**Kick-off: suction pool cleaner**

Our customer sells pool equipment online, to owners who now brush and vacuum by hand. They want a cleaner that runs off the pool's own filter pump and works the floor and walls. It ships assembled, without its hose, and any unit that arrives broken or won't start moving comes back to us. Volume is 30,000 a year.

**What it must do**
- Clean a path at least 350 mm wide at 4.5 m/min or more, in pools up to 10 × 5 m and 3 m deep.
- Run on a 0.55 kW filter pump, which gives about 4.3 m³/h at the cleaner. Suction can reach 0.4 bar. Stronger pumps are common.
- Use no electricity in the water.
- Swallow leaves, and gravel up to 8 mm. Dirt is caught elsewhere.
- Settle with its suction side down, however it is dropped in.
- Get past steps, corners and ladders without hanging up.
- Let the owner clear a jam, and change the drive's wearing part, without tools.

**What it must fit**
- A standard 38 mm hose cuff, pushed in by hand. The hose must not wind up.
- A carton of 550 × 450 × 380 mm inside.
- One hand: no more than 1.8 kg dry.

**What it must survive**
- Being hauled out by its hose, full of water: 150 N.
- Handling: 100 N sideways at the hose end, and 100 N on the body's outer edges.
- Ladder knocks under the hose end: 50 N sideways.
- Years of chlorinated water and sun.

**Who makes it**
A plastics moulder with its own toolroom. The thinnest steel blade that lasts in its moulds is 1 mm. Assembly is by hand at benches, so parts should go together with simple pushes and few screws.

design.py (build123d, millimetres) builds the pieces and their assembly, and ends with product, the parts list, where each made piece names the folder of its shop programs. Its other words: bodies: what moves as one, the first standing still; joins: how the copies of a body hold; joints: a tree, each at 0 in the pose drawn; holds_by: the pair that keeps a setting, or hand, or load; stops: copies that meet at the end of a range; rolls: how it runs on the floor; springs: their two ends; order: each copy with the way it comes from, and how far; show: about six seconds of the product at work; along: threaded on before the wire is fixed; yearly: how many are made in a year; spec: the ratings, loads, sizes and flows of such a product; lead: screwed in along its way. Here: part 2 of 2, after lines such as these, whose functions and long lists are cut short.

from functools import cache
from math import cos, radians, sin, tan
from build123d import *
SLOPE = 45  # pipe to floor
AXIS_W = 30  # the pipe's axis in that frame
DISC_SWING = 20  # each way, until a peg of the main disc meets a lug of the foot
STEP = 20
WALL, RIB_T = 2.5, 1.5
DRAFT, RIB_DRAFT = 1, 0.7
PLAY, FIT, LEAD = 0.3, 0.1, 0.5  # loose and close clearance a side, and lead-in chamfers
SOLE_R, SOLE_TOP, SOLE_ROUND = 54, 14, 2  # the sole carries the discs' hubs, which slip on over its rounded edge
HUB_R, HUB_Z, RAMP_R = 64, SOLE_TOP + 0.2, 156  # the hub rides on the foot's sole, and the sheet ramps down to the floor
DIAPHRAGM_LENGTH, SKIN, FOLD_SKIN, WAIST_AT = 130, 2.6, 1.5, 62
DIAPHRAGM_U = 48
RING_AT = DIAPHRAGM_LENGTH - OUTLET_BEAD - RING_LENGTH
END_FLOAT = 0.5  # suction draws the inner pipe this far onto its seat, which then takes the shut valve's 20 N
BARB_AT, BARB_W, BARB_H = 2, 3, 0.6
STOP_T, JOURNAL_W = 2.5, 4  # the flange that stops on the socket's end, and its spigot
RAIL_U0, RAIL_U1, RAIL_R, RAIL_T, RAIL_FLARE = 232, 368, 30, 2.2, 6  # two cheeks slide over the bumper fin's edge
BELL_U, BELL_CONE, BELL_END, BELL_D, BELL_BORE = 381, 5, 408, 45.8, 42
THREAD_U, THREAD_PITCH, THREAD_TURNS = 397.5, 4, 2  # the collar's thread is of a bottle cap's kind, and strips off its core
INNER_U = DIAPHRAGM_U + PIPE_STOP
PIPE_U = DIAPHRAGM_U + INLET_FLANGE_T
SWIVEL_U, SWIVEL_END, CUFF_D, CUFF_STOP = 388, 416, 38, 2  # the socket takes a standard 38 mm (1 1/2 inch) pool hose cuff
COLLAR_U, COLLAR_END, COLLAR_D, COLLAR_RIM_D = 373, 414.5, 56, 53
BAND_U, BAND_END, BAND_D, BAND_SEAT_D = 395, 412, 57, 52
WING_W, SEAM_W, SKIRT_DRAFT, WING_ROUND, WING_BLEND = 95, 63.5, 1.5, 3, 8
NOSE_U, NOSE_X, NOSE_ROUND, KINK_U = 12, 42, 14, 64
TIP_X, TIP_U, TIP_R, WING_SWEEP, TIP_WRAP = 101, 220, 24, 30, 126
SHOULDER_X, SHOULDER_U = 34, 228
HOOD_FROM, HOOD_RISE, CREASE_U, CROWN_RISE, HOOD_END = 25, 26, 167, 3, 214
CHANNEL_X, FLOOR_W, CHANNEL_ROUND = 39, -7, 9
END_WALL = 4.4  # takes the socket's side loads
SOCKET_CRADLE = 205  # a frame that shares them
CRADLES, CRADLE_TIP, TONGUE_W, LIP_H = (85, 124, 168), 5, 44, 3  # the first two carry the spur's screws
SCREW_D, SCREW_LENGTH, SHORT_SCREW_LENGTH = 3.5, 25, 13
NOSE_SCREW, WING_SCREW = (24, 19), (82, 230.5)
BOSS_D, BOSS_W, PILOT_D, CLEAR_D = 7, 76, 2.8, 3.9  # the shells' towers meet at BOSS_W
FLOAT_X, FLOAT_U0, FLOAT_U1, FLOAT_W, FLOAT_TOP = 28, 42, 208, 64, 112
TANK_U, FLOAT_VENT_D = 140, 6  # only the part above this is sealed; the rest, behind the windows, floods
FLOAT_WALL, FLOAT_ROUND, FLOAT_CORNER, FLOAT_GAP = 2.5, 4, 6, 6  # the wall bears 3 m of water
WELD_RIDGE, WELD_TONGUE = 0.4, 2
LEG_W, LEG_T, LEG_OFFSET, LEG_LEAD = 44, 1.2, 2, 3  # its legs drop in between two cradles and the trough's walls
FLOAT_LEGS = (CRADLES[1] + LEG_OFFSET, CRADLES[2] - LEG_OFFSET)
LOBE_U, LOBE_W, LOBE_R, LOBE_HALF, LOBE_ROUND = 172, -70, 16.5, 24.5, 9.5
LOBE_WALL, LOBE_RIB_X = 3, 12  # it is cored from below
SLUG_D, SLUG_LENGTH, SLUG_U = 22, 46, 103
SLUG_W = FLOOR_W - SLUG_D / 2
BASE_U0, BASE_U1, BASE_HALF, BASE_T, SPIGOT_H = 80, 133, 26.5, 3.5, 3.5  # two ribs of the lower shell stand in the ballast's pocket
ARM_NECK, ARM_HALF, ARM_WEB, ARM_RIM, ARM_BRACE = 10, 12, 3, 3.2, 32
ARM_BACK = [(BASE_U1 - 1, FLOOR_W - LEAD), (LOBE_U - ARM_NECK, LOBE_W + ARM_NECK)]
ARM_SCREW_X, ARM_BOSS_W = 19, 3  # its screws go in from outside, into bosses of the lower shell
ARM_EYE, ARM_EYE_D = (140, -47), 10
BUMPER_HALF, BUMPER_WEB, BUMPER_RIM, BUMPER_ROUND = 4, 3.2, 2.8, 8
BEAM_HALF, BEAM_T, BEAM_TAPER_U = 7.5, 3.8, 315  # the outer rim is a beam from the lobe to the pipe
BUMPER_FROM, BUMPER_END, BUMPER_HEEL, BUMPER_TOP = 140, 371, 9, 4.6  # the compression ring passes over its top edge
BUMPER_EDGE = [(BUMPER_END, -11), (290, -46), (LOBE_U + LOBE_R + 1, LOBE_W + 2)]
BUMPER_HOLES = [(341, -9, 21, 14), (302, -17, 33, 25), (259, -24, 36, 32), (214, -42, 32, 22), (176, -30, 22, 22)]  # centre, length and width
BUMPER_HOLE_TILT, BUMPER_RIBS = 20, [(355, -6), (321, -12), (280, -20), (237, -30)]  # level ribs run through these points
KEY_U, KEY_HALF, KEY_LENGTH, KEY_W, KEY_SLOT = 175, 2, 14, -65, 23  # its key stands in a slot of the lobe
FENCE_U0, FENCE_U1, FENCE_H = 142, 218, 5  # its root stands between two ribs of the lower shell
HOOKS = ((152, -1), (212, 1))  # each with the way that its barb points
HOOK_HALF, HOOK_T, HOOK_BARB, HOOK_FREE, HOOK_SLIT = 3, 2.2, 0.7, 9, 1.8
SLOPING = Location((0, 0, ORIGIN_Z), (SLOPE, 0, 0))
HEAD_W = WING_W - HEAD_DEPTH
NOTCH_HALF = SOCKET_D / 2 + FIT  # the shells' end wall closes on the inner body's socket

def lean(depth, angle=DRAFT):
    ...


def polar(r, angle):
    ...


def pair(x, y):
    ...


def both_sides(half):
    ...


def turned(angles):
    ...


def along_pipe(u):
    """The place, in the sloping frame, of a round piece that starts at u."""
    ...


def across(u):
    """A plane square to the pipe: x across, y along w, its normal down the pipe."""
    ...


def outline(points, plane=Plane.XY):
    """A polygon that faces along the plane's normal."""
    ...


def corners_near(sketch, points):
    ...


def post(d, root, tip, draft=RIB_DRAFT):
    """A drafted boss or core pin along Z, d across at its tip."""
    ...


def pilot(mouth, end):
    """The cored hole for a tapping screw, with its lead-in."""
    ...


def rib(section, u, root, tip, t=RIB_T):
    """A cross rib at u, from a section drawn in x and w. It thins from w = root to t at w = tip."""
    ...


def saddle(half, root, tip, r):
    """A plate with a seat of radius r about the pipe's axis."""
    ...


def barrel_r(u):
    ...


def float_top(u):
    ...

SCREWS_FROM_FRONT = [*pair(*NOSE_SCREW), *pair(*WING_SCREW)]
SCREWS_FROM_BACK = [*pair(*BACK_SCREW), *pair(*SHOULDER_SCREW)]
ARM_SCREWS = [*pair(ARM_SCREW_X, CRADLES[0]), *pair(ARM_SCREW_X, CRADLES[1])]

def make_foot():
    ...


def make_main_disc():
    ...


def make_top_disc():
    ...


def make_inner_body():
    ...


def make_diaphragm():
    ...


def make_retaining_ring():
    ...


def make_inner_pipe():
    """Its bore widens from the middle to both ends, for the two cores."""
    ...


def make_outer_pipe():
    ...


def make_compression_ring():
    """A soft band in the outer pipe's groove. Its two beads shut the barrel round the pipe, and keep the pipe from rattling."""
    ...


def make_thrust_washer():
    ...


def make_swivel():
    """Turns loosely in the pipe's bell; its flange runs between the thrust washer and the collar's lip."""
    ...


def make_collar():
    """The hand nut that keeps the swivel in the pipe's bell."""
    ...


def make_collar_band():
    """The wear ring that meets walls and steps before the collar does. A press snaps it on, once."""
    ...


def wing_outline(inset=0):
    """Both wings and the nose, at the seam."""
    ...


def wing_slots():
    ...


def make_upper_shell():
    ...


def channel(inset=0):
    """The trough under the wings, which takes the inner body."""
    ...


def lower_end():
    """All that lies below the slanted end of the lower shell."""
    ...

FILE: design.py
def pipe_notch():
    with BuildPart() as notch:
        with BuildSketch(across(SHOULDER_U + 1)):
            with Locations((0, AXIS_W)):
                Circle(NOTCH_HALF)
            add(outline(both_sides([(NOTCH_HALF, AXIS_W), (NOTCH_HALF + lean(SEAM_W - AXIS_W), SEAM_W + 1)])))
        extrude(amount=END_WALL + WALL)
    return notch.part


def make_lower_shell():
    back = Plane.XY.offset(SEAM_W - WALL)
    with BuildPart() as cradles:
        top = SEAM_W - WALL
        for u, seat in (*((u, barrel_r(u) + FIT) for u in CRADLES), (SOCKET_CRADLE, NOTCH_HALF)):
            with BuildSketch(mode=Mode.PRIVATE) as frame:
                add(saddle(CHANNEL_X + 1, FLOOR_W, top, seat))
                add(outline(both_sides([(seat - LEAD, AXIS_W - 5), (CHANNEL_X - WALL - CRADLE_TIP, top + 1)])), mode=Mode.SUBTRACT)
            add(rib(frame.sketch, u, FLOOR_W, top + 1, LEG_T))
        add(channel(WALL / 2), mode=Mode.INTERSECT)
    with BuildPart() as shell:
        extrude(back * wing_outline(), amount=WALL, dir=(0, 0, 1))
        extrude(back * wing_slots(), amount=WALL, dir=(0, 0, 1), mode=Mode.SUBTRACT)
        # a lip along each wing locates the upper shell's skirt, and stiffens the wing's root
        with BuildSketch(Plane.XY.offset(SEAM_W)):
            add(wing_outline(WALL + PLAY))
            add(wing_outline(WALL + PLAY + RIB_T), mode=Mode.SUBTRACT)
            Rectangle(2 * (NOSE_X + 1), TIP_U, mode=Mode.SUBTRACT)
            Rectangle(2 * (SHOULDER_X - 2), 3 * TIP_U, mode=Mode.SUBTRACT)
            with Locations(*pair(*WING_SCREW)):
                Rectangle(2 * BOSS_D, 3 * BOSS_D, mode=Mode.SUBTRACT)
        extrude(amount=LIP_H)
        # the trough: four frames stiffen it; three carry the barrel, and the fourth and the end wall hold the socket
        add(channel())
        add([channel(WALL).moved(Pos(0, WALL - END_WALL)), lower_end(), pipe_notch()], mode=Mode.SUBTRACT)
        add(cradles.part)
        with Locations(*pair(*WING_SCREW), *SCREWS_FROM_BACK):
            add(post(BOSS_D, SEAM_W - 1, BOSS_W))
        with Locations(*pair(*WING_SCREW)):
            add(pilot(BOSS_W, SEAM_W), mode=Mode.SUBTRACT)
        with Locations(*SCREWS_FROM_BACK):
            add(post(CLEAR_D, BOSS_W, SEAM_W - WALL), mode=Mode.SUBTRACT)
        # bosses for the spur's screws, and two ribs that locate it in the mouth of its pocket
        with Locations(*ARM_SCREWS):
            add(post(BOSS_D, FLOOR_W + 1, ARM_BOSS_W))
            add(pilot(FLOOR_W, ARM_BOSS_W), mode=Mode.SUBTRACT)
        with BuildSketch(Plane.XY.offset(FLOOR_W)):
            with Locations((0, SLUG_U)):
                with GridLocations(0, SLUG_D - LEG_T - LEAD, 1, 2):
                    Rectangle(SLUG_LENGTH + 2 * LEAD, LEG_T + LEAD)
        extrude(amount=SPIGOT_H, dir=(0, 0, -1), taper=3)
        # a fence for the bumper fin's root, and holes for its hooks
        with BuildSketch(Plane.XY.offset(FLOOR_W)):
            with Locations(*pair(BUMPER_HALF + FIT + 1, (FENCE_U0 + FENCE_U1) / 2)):
                Rectangle(2, FENCE_U1 - FENCE_U0)
        extrude(amount=FENCE_H, dir=(0, 0, -1), taper=2)
        with BuildSketch(Plane.XY.offset(FLOOR_W)):
            with Locations(*((0, u - way * (HOOK_BARB / 2 + 2 * FIT)) for u, way in HOOKS)):
                Rectangle(2 * (HOOK_HALF + 2 * FIT), HOOK_T + HOOK_BARB + 2 * PLAY)
        extrude(amount=WALL, mode=Mode.SUBTRACT)
    return shell.part


# ---- float
def float_plan(inset, start=FLOAT_U0, end=FLOAT_U1):
    with BuildSketch() as plan:
        with Locations((0, (start + end) / 2)):
            RectangleRounded(2 * (FLOAT_X - inset), end - start - 2 * inset, FLOAT_CORNER - inset)
    return plan.sketch


@cache
def float_body(inset=0, start=FLOAT_U0, end=FLOAT_U1):
    slope = Plane(origin=(0, FLOAT_U0, float_top(FLOAT_U0)), z_dir=(0, *polar(1, 90 + HOOD_RISE))).offset(-inset)
    with BuildPart() as tub:
        extrude(Plane.XY.offset(FLOAT_W) * float_plan(inset, start, end), amount=FLOAT_TOP - inset - FLOAT_W, taper=DRAFT)
        split(bisect_by=slope, keep=Keep.BOTTOM)
        fillet([edge for edge in tub.edges() if edge.bounding_box().min.Z > FLOAT_W + 1], FLOAT_ROUND - inset)
    return tub.part


def float_room():
    """The sealed air."""
    return float_body(FLOAT_WALL, TANK_U)


def make_float():
    """Its air lies high on the hose side, over the ballast."""
    with BuildPart() as tub:
        add(float_body())
        add([float_room(), float_body(FLOAT_WALL, end=TANK_U + FLOAT_WALL + LEAD)], mode=Mode.SUBTRACT)
        # a vent at its highest place lets the open part flood
        with Locations((0, TANK_U - FLOAT_VENT_D)):
            add(post(FLOAT_VENT_D, FLOAT_TOP - 2 * FLOAT_WALL, FLOAT_TOP + 1, DRAFT), mode=Mode.SUBTRACT)
    return tub.part


def make_float_lid():
    top = FLOAT_W - WELD_RIDGE
    under, root = top - FLOAT_WALL, top - FLOAT_WALL / 2
    with BuildPart() as lid:
        extrude(Plane.XY.offset(under) * float_plan(0, FLOAT_LEGS[0] - FLOAT_CORNER - 1), amount=FLOAT_WALL)
        # a tongue locates the tank; the ridge round it melts in the ultrasonic weld, but stands as moulded in the assembly
        for inset, width, height in ((FLOAT_WALL + FIT, LEG_T, WELD_TONGUE), (1, WELD_RIDGE, WELD_RIDGE)):
            with BuildSketch(Plane.XY.offset(top)):
                add(float_plan(inset, TANK_U))
                add(float_plan(inset + width, TANK_U), mode=Mode.SUBTRACT)
            extrude(amount=height)
        # two legs stand on the barrel, and reach across the trough
        for u in FLOAT_LEGS:
            with BuildSketch(mode=Mode.PRIVATE) as leg:
                add(saddle(CHANNEL_X - WALL - PLAY, root, LEG_W, barrel_r(u) + FIT))
                chamfer(corners_near(leg, pair(CHANNEL_X, LEG_W)), LEG_LEAD)
            add(rib(leg.sketch, u, root, LEG_W - 1, LEG_T))
    return lid.part


# ---- spur and bumper fin
def make_ballast():
    with BuildPart() as slug:
        with BuildSketch():
            Circle(SLUG_D / 2)
        extrude(amount=SLUG_LENGTH / 2, both=True)
    return slug.part


def arm_outline():
    under_slug = Vector(SLUG_U, SLUG_W) + Vector(*polar(SLUG_D / 2 + ARM_RIM - LEAD, -125))
    root = [ARM_BACK[0], (under_slug.X, FLOOR_W - LEAD), (under_slug.X, under_slug.Y)]
    return outline([*root, (LOBE_U - ARM_NECK, LOBE_W - ARM_NECK), (LOBE_U, LOBE_W), ARM_BACK[1]])


def slug_trough(grow):
    """The section of the ballast's pocket, or of its wall."""
    r = SLUG_D / 2 + grow
    mouth = r + lean(FLOOR_W - SLUG_W)
    with BuildSketch() as trough:
        with BuildLine():
            Polyline((SLUG_U - r, SLUG_W), (SLUG_U - mouth, FLOOR_W), (SLUG_U + mouth, FLOOR_W), (SLUG_U + r, SLUG_W))
            ThreePointArc((SLUG_U + r, SLUG_W), (SLUG_U, SLUG_W - r), (SLUG_U - r, SLUG_W))
        make_face()
    return trough.sketch


def lobe_room(grow=0):
    """The two pockets in one half of the lobe, open away from the body."""
    r, rib_half, low = LOBE_R - LOBE_WALL - 1 + grow, WALL / 2 - grow, LOBE_W - LOBE_R - 2
    inner, end, draft = KEY_HALF + LOBE_WALL - grow, LOBE_HALF - LOBE_WALL + grow, lean(2 * LOBE_R, RIB_DRAFT)
    with BuildPart() as room:
        for x, reach in ((0, r), (LOBE_RIB_X, r), (LOBE_HALF - LOBE_WALL + 1, r - LOBE_ROUND / 2 - LEAD)):
            with BuildSketch(Plane.YZ.offset(x)):
                with BuildLine():
                    flare = reach + lean(LOBE_W - low)
                    Polyline((LOBE_U - reach, LOBE_W), (LOBE_U - flare, low), (LOBE_U + flare, low), (LOBE_U + reach, LOBE_W))
                    ThreePointArc((LOBE_U + reach, LOBE_W), (LOBE_U, LOBE_W + reach), (LOBE_U - reach, LOBE_W))
                make_face()
        loft(ruled=True)
        with BuildSketch(across(LOBE_U)):
            for x0, x1 in ((inner - draft / 2, LOBE_RIB_X - rib_half), (LOBE_RIB_X + rib_half, end)):
                add(outline([(x0, low), (x1, low), (x1 - draft, LOBE_W + LOBE_R), (x0 + draft, LOBE_W + LOBE_R)]))
        extrude(amount=LOBE_R, both=True, mode=Mode.INTERSECT)
    return room.part


def key_slot():
    """The slot through the lobe for the bumper fin's key."""
    with BuildPart() as slot:
        with BuildSketch(Plane((0, LOBE_U, LOBE_W - LOBE_R))):
            Rectangle(2 * (KEY_HALF + FIT - lean(KEY_W - LOBE_W + LOBE_R, RIB_DRAFT)), KEY_SLOT)
        extrude(amount=2 * LOBE_R, taper=-RIB_DRAFT)
    return slot.part


def make_spur():
    """An arm with a round bumper on the hose side. The ballast lies in its root, near the foot, and the lower shell shuts it in."""
    lobe_axis, lobe_plane = Axis((0, LOBE_U, LOBE_W), (1, 0, 0)), Plane((0, LOBE_U, LOBE_W))
    with BuildPart() as spur:
        # one half of the I-section
        extrude(Plane.YZ * arm_outline(), amount=ARM_HALF, taper=DRAFT)
        with BuildSketch(Plane.YZ.offset(ARM_WEB / 2)):
            add(arm_outline())
            offset(amount=-ARM_RIM, kind=Kind.INTERSECTION)
        extrude(amount=ARM_HALF, taper=-DRAFT, mode=Mode.SUBTRACT)
        with BuildSketch(Plane.YZ):
            with Locations(ARM_EYE):
                Circle(ARM_EYE_D / 2)
        extrude(amount=ARM_WEB, mode=Mode.SUBTRACT)
        # base plate, a gusset at its upper end, and the ballast's trough
        for x in (0, BASE_HALF):
            with BuildSketch(Plane.YZ.offset(x)):
                with Locations(((BASE_U0 + BASE_U1) / 2, FLOOR_W)):
                    Rectangle(BASE_U1 - BASE_U0 - 2 * lean(x), BASE_T + lean(ARM_SCREW_X - x), align=(Align.CENTER, Align.MAX))
        loft(ruled=True)
        top, down = Vector(ARM_BACK[0]), (Vector(ARM_BACK[1]) - Vector(ARM_BACK[0])).normalized()
        for x, length, thickness in ((ARM_HALF - 1, ARM_BRACE, ARM_RIM - LEAD), (BASE_HALF - 1, BASE_T + 2, ARM_RIM - 1)):
            with BuildSketch(Plane.YZ.offset(x)):
                with Locations(top + down * (length / 2 + 1) + down.rotate(Axis.Z, -90) * ARM_RIM / 2):
                    Rectangle(length, thickness, rotation=Vector(1, 0).get_signed_angle(down, Vector(0, 0, 1)))
        loft(ruled=True)
        loft([Plane.YZ.offset(x) * slug_trough(ARM_RIM - lean(x)) for x in (0, BASE_HALF)])
        with BuildPart(mode=Mode.SUBTRACT):
            extrude(Plane.YZ * slug_trough(0), amount=BASE_HALF, dir=(1, 0, 0))
            end, floor = SLUG_LENGTH / 2 + PLAY, FLOOR_W - SLUG_D
            ends = outline(both_sides([(end, floor), (end + lean(SLUG_D), FLOOR_W)]), across(SLUG_U))
            extrude(ends, amount=SLUG_D, both=True, mode=Mode.INTERSECT)
        # the lobe
        with BuildSketch(lobe_plane) as lobe:
            add(outline([(0, 0), (LOBE_HALF, 0), (LOBE_HALF, LOBE_R - lean(LOBE_HALF)), (0, LOBE_R)]))
            fillet(corners_near(lobe, [(LOBE_HALF, LOBE_R)]), LOBE_ROUND)
        revolve(axis=lobe_axis)
        add(lobe_room(), mode=Mode.SUBTRACT)
        mirror(about=Plane.YZ)
        with Locations(*ARM_SCREWS):
            add(post(CLEAR_D, FLOOR_W, FLOOR_W - 2 * BASE_T), mode=Mode.SUBTRACT)
        add(key_slot(), mode=Mode.SUBTRACT)
    return spur.part


def bumper_outline():
    root, step, top, tip = FLOOR_W - FIT, SHOULDER_U + STOP_T + 1, BUMPER_EDGE[0], BUMPER_EDGE[-1]
    heel = [(LOBE_U - 3, tip[1]), (BUMPER_FROM, FLOOR_W - BUMPER_HEEL), (BUMPER_FROM, root)]
    nose = [(BUMPER_END - 3, BUMPER_TOP), (BUMPER_END, BUMPER_TOP - 2)]
    with BuildSketch() as web:
        with BuildLine():
            ThreePointArc(*BUMPER_EDGE)
            Polyline(tip, *heel, (step, root), (step, BUMPER_TOP), *nose, top)
        make_face()
        fillet(corners_near(web, [top]), BUMPER_ROUND)
        with Locations((LOBE_U, LOBE_W)):
            Circle(LOBE_R + PLAY, mode=Mode.SUBTRACT)
    return web.sketch


def bumper_beam():
    """One half of the wide outer rim, which narrows toward the collar."""
    with BuildPart() as beam:
        with BuildSketch(Plane.YZ):
            with BuildLine():
                ThreePointArc(*((u, w + BEAM_T / 2 - PLAY) for u, w in BUMPER_EDGE))
            trace(line_width=BEAM_T)
        extrude(amount=BEAM_HALF + 1, dir=(1, 0, 0), taper=RIB_DRAFT)
        # it runs on over the lobe to the key
        with BuildSketch(Plane.YZ):
            SlotArc(CenterArc((LOBE_U, LOBE_W), LOBE_R + FIT + BEAM_T / 2, 14, 88, mode=Mode.PRIVATE), BEAM_T)
        extrude(amount=BEAM_HALF - LEAD, dir=(1, 0, 0), taper=RIB_DRAFT)
        end = BUMPER_END - BUMPER_ROUND
        plan = [(0, 0), (BEAM_HALF, 0), (BEAM_HALF, BEAM_TAPER_U), (BUMPER_HALF + LEAD, end - FIT), (0, end)]
        extrude(outline(plan), amount=2 * LOBE_W, mode=Mode.INTERSECT)
    return beam.part


def make_bumper_fin():
    """A pierced web under the pipe, which keeps the cleaner from hooking on steps and ladders."""
    catch, half = FLOOR_W + WALL + FIT, HOOK_T / 2
    barb = [(half, catch), (half + HOOK_BARB, catch), (half + HOOK_BARB, catch + LEAD), (PLAY, catch + 3.5)]
    hook = [(-half, FLOOR_W - 1), (half, FLOOR_W - 1), *barb, (-half, catch + 3.5)]
    with BuildPart() as fin:
        extrude(Plane.YZ * bumper_outline(), amount=BUMPER_HALF, dir=(1, 0, 0), taper=RIB_DRAFT)
        # the rim stands proud of ribs and hooks
        with BuildSketch(Plane.YZ.offset(HOOK_HALF)):
            add(bumper_outline())
            offset(amount=-BUMPER_RIM + LEAD)
            with Locations(*((u, FLOOR_W) for u, _ in HOOKS)):
                Rectangle(HOOK_T + 2 * (HOOK_SLIT + 1), 4 * BUMPER_RIM)
        extrude(amount=BUMPER_HALF, mode=Mode.SUBTRACT)
        # two hooks snap through the lower shell's floor; a blade in the slit beside each frees it
        with BuildSketch(Plane.YZ):
            for u, way in HOOKS:
                add(outline([(u + way * a, w) for a, w in hook]))
        extrude(amount=HOOK_HALF)
        with BuildSketch(Plane.YZ):
            with Locations((KEY_U, KEY_W)):
                RectangleRounded(KEY_LENGTH, LOBE_W + LOBE_R + 2 - KEY_W, 1, align=(Align.CENTER, Align.MIN))
        extrude(amount=KEY_HALF)
        # pockets between rim and ribs; the top edge is bare web, for the pipe's rail
        with BuildSketch(Plane.YZ.offset(BUMPER_WEB / 2)):
            add(bumper_outline())
            offset(amount=-BUMPER_RIM)
            with Locations(*BUMPER_RIBS):
                Rectangle(BUMPER_END, RIB_T, rotation=-SLOPE, mode=Mode.SUBTRACT)
            with Locations(*((u, FLOOR_W) for u, _ in HOOKS)):
                Rectangle(HOOK_T, 2 * (HOOK_FREE + BUMPER_RIM), mode=Mode.SUBTRACT)
            with Locations((SHOULDER_U, AXIS_W - RAIL_R - PLAY)):
                Rectangle(BUMPER_END, RAIL_R, align=(Align.MIN, Align.MIN))
        extrude(amount=BUMPER_HALF, mode=Mode.SUBTRACT)
        with BuildSketch(Plane.YZ):
            for u, w, length, width in BUMPER_HOLES:
                with Locations((u, w)):
                    Ellipse(length / 2, width / 2, rotation=BUMPER_HOLE_TILT)
            with Locations(*((u + side * (HOOK_T + HOOK_SLIT) / 2, FLOOR_W + 1) for u, _ in HOOKS for side in (1, -1))):
                RectangleRounded(HOOK_SLIT, HOOK_FREE + 1, HOOK_SLIT / 2 - FIT, align=(Align.CENTER, Align.MAX))
        extrude(amount=BUMPER_HALF, mode=Mode.SUBTRACT)
        add(bumper_beam())
        mirror(about=Plane.YZ)
    return fin.part


def make_screw(length):
    """Pan-head tapping screw, A4 stainless, with a cross recess."""
    head_r, head_h, point = 3.3, 2.9, 2.8
    with BuildPart() as screw:
        with BuildSketch(Plane.XZ) as section:
            shank = [(0, -length), (SCREW_D / 10, -length), (SCREW_D / 2, point - length), (SCREW_D / 2, 0)]
            add(outline([*shank, (head_r, 0), (head_r, head_h), (0, head_h)]))
            fillet(corners_near(section, [(head_r, head_h)]), head_h / 2)
        revolve(axis=Axis.Z)
        with BuildSketch(Plane.XY.offset(head_h)):
            with turned((0, 90)):
                Rectangle(SCREW_D, SCREW_D / 4)
        extrude(amount=-head_h / 2, mode=Mode.SUBTRACT)
    return screw.part


SLUG_PLACE = Location((0, SLUG_U, SLUG_W), (0, 90, 0))

if __name__ == "__main__":
    screw, short_screw = make_screw(SCREW_LENGTH), make_screw(SHORT_SCREW_LENGTH)
    assembly = Compound(children=[
        SLOPING * make_inner_body(),  # Inner body-1
        Location() * make_foot(),  # Foot pad-1
        Location() * make_main_disc(),  # Main disc-1
        Location() * make_top_disc(),  # Top disc-1
        SLOPING * make_upper_shell(),  # Upper shell-1
        SLOPING * make_lower_shell(),  # Lower shell-1
        SLOPING * make_float(),  # Float-1
        SLOPING * make_float_lid(),  # Float lid-1
        SLOPING * make_spur(),  # Spur-1
        SLOPING * SLUG_PLACE * make_ballast(),  # Ballast-1
        SLOPING * make_bumper_fin(),  # Bumper fin-1
        SLOPING * along_pipe(DIAPHRAGM_U) * make_diaphragm(),  # Diaphragm-1
        SLOPING * along_pipe(DIAPHRAGM_U + RING_AT) * make_retaining_ring(),  # Retaining ring-1
        SLOPING * along_pipe(INNER_U) * make_inner_pipe(),  # Inner pipe-1
        SLOPING * along_pipe(PIPE_U) * make_outer_pipe(),  # Outer pipe-1
        SLOPING * along_pipe(PIPE_U) * make_compression_ring(),  # Compression ring-1
        SLOPING * along_pipe(BELL_END) * make_thrust_washer(),  # Thrust washer-1
        SLOPING * along_pipe(SWIVEL_U) * make_swivel(),  # Swivel-1
        SLOPING * along_pipe(COLLAR_U) * make_collar(),  # Collar-1
        SLOPING * along_pipe(BAND_U + FIT) * make_collar_band(),  # Collar band-1
        *[SLOPING * Location((x, u, HEAD_W)) * screw for x, u in SCREWS_FROM_FRONT],  # Shell screw
        *[SLOPING * Location((x, u, SEAM_W - WALL), (180, 0, 0)) * screw for x, u in SCREWS_FROM_BACK],  # Shell screw
        *[SLOPING * Location((x, u, FLOOR_W - BASE_T), (180, 0, 0)) * short_screw for x, u in ARM_SCREWS],  # Spur screw
    ])


def on_axis(u):
    return list((SLOPING * along_pipe(u)).position)


def move(way, length):
    return [length * v for v in way]


UP_PIPE, OFF_WINGS, FROM_BELOW = [0, *polar(1, SLOPE)], [0, *polar(1, SLOPE + 90)], [0, 0, -1]
DOWN_PIPE, UNDER_WINGS = move(UP_PIPE, -1), move(OFF_WINGS, -1)
WHITE, GREY, RED, DARK = "#e4e2de plastic", "#cfcecb plastic", "#d2203f plastic", "#1b1c24 plastic"
STAINLESS = {"material": "stainless steel 316", "finish": "stainless steel"}
PULSES = 12

product = {
    "name": "Suction pool cleaner",
    "yearly": 30000,
    "pieces": {
        "Inner body": {"folder": "inner_body", "material": "ASA", "finish": GREY},
        "Foot pad": {"folder": "foot", "material": "TPU", "finish": RED},
        "Main disc": {"folder": "main_disc", "material": "TPU", "finish": "#4b627c plastic"},
        "Top disc": {"folder": "top_disc", "material": "TPU", "finish": "#b8b8ca plastic"},
        "Upper shell": {"folder": "upper_shell", "material": "ASA", "finish": WHITE},
        "Lower shell": {"folder": "lower_shell", "material": "ASA", "finish": WHITE},
        "Float": {"folder": "float", "material": "ABS", "finish": DARK},
        "Float lid": {"folder": "float_lid", "material": "ABS", "finish": DARK},
        "Spur": {"folder": "spur", "material": "PP", "finish": WHITE},
        "Ballast": {"folder": "ballast", **STAINLESS},
        "Bumper fin": {"folder": "bumper_fin", "material": "PP", "finish": WHITE},
        "Diaphragm": {"folder": "diaphragm", "material": "TPU", "finish": "#dcb45e plastic"},
        "Retaining ring": {"folder": "retaining_ring", "material": "acetal (POM)", "finish": "dark grey plastic"},
        "Inner pipe": {"folder": "inner_pipe", "material": "ABS", "finish": "white plastic"},
        "Outer pipe": {"folder": "outer_pipe", "material": "ASA", "finish": "#cfd0d8 plastic"},
        "Compression ring": {"folder": "compression_ring", "material": "TPU", "finish": "grey plastic"},
        "Thrust washer": {"folder": "thrust_washer", "material": "HDPE", "finish": "white plastic"},
        "Swivel": {"folder": "swivel", "material": "acetal (POM)", "finish": GREY},
        "Collar": {"folder": "collar", "material": "PP", "finish": RED},
        "Collar band": {"folder": "collar_band", "material": "PP", "finish": GREY},
        "Shell screw": {"bought": f"TAPPING {SCREW_D}x{SCREW_LENGTH}", **STAINLESS},
        "Spur screw": {"bought": f"TAPPING {SCREW_D}x{SHORT_SCREW_LENGTH}", **STAINLESS},
    },
    "bodies": {"body": ["Inner body-1"], "discs": ["Main disc-1", "Top disc-1"], "swivel": ["Swivel-1"], "inner pipe": ["Inner pipe-1"]},
    "joins": [
        ["Foot pad-1", "Inner body-1", "snap"],  # its soft lip is stretched over the flange
        ["Top disc-1", "Main disc-1", "press"],  # only pushed over the two pegs; the foot's lugs keep it on them
        ["Diaphragm-1", "Outer pipe-1", "press"],  # by its two lips
        ["Retaining ring-1", "Diaphragm-1", "press"],  # between two beads
        ["Compression ring-1", "Outer pipe-1", "snap"],
        ["Compression ring-1", "Inner body-1", "press"],
        ["Outer pipe-1", "Inner body-1", "snap"],  # the two latches
        ["Collar band-1", "Collar-1", "snap"],
        ["Collar-1", "Outer pipe-1", "snap"],  # it is screwed on, and its ribs snap over the two pips
        ["Float-1", "Float lid-1", "weld"],
        ["Bumper fin-1", "Lower shell-1", "snap"],
    ],
    # No axis has a motor, and there are no cables or boards: the water of a 0.55 kW filter pump moves them all.
    "joints": [
        {"name": "discs", "type": "hinge", "on": "body", "moves": "discs", "at": [0, 0, HUB_Z], "axis": [0, 0, 1], "range": [-DISC_SWING, DISC_SWING]},
        {"name": "swivel", "type": "hinge", "on": "body", "moves": "swivel", "at": on_axis(BELL_END), "axis": UP_PIPE},
        # The waist flexes across the pipe, from nearly round to shut; the joint is the inner pipe's end float, which each closure takes up
        {"name": "diaphragm pulse", "type": "slide", "on": "body", "moves": "inner pipe", "at": on_axis(DIAPHRAGM_U + WAIST_AT), "axis": UP_PIPE,
         "range": [0, END_FLOAT], "holds_by": "load"},
    ],
    "stops": [
        *({"joint": "discs", "at": at, "between": ["Main disc-1", "Foot pad-1"]} for at in (-DISC_SWING, DISC_SWING)),
        {"joint": "diaphragm pulse", "at": END_FLOAT, "between": ["Inner pipe-1", "Outer pipe-1"]},
    ],
    # The diaphragm is a rubber valve, not a preloaded spring: it lies slack between its seat and the inner pipe's barb
    "springs": [{"copy": "Diaphragm-1", "from": ["body", on_axis(PIPE_U)], "to": ["inner pipe", on_axis(INNER_U + BARB_AT)]}],
    # It has no wheels and doesn't roll: it hops and skids on its sole and disc, pipe first
    "rolls": {"along": [0, 1, 0], "wheels": []},
    "order": [
        {"put": ["Inner body-1"]},
        {"put": ["Lower shell-1"], "path": [move(UNDER_WINGS, 8), move(UP_PIPE, 10), move(UNDER_WINGS, 140)]},
        {"group": "float", "steps": [{"put": ["Float lid-1"]}, {"put": ["Float-1"], "from": OFF_WINGS, "travel": 20}]},
        {"put": ["@float"], "from": OFF_WINGS, "travel": 50},
        {"put": ["Upper shell-1"], "from": OFF_WINGS, "travel": 130},
        {"put": [f"Shell screw-{k}" for k in (1, 2, 3, 4)], "from": OFF_WINGS, "travel": 40},
        {"put": [f"Shell screw-{k}" for k in (5, 6, 7, 8)], "from": UNDER_WINGS, "travel": 40},
        {"put": ["Bumper fin-1"], "from": UNDER_WINGS, "travel": 30},
        {"group": "weight", "steps": [{"put": ["Spur-1"]}, {"put": ["Ballast-1"], "from": OFF_WINGS, "travel": 30}]},
        {"put": ["@weight"], "from": UNDER_WINGS, "travel": 40},
        {"put": [f"Spur screw-{k}" for k in (1, 2, 3, 4)], "from": UNDER_WINGS, "travel": 40},
        # The discs are pegged together in the open and pushed over the sole on a fitting cone.
        # The foot is hooked on at the flange's rear and rolled on to its front, not pushed straight
        {"group": "discs", "steps": [{"put": ["Main disc-1"]}, {"put": ["Top disc-1"], "from": [0, 0, 1], "travel": 30}]},
        {"group": "foot", "steps": [{"put": ["Foot pad-1"]}, {"put": ["@discs"], "from": FROM_BELOW, "travel": 40}]},
        {"put": ["@foot"], "from": FROM_BELOW, "travel": 30},
        {"group": "valve", "steps": [
            {"put": ["Inner pipe-1"]},
            {"put": ["Diaphragm-1"], "from": DOWN_PIPE, "travel": 30},
            {"put": ["Retaining ring-1"], "from": UP_PIPE, "travel": 220}]},
        {"group": "collar", "steps": [{"put": ["Collar-1"]}, {"put": ["Collar band-1"], "from": UP_PIPE, "travel": 30}]},
        # The pipe goes in last with all that it carries, and comes out the same way for service.
        {"group": "pipe", "steps": [
            {"put": ["Outer pipe-1"]},
            {"put": ["Compression ring-1"], "from": DOWN_PIPE, "travel": 140},
            {"put": ["@valve"], "from": DOWN_PIPE, "travel": 340},
            {"put": ["Thrust washer-1"], "from": UP_PIPE, "travel": 20},
            {"put": ["Swivel-1"], "from": UP_PIPE, "travel": 40},
            {"put": ["@collar"], "path": [move(UP_PIPE, 3 * THREAD_PITCH), move(UP_PIPE, 50)], "lead": THREAD_PITCH, "at": on_axis(COLLAR_U)}]},
        {"put": ["@pipe"], "from": UP_PIPE, "travel": 350},
    ],
    # Each pulse: the waist opens and the water speeds up; it shuts, and the cleaner hops a step.
    "show": [
        step
        for k in range(1, PULSES + 1)
        for step in (
            {"move": {"diaphragm pulse": 0, "swivel": 360 * k / PULSES}, "seconds": 0.3},
            {"move": {"diaphragm pulse": END_FLOAT, "roll": STEP * k, "discs": round(0.9 * DISC_SWING * sin(radians(360 * k / PULSES)))}, "seconds": 0.2},
        )
    ],
    "spec": {
        "grams": 1600,
        "size": [405, 460, 360],
        "flows": [{"of": "water", "bar": 0.4, "in": [0, 0, SOLE_TOP], "out": on_axis(SWIVEL_END - 5)}],
        "loads": [
            {"on": "Swivel-1", "newtons": 150, "way": UP_PIPE},  # hauled out of the pool by its hose, full of water
            {"on": "Collar-1", "newtons": 100, "way": [1, 0, 0]},  # a hand on the pipe
            # a hand on a wing's tip, which bears on the screw tower beside it
            {"on": "Upper shell-1", "newtons": 100, "way": UNDER_WINGS, "at": list((SLOPING * Pos(TIP_X, TIP_U, WING_W)).position)},
            {"on": "Spur-1", "newtons": 100, "way": [1, 0, 0], "at": list((SLOPING * Pos(0, LOBE_U, LOBE_W)).position)},
            {"on": "Bumper fin-1", "newtons": 50, "way": [1, 0, 0], "at": list((SLOPING * Pos(0, *BUMPER_EDGE[1])).position)},  # a knock on a ladder
        ],
    },
}
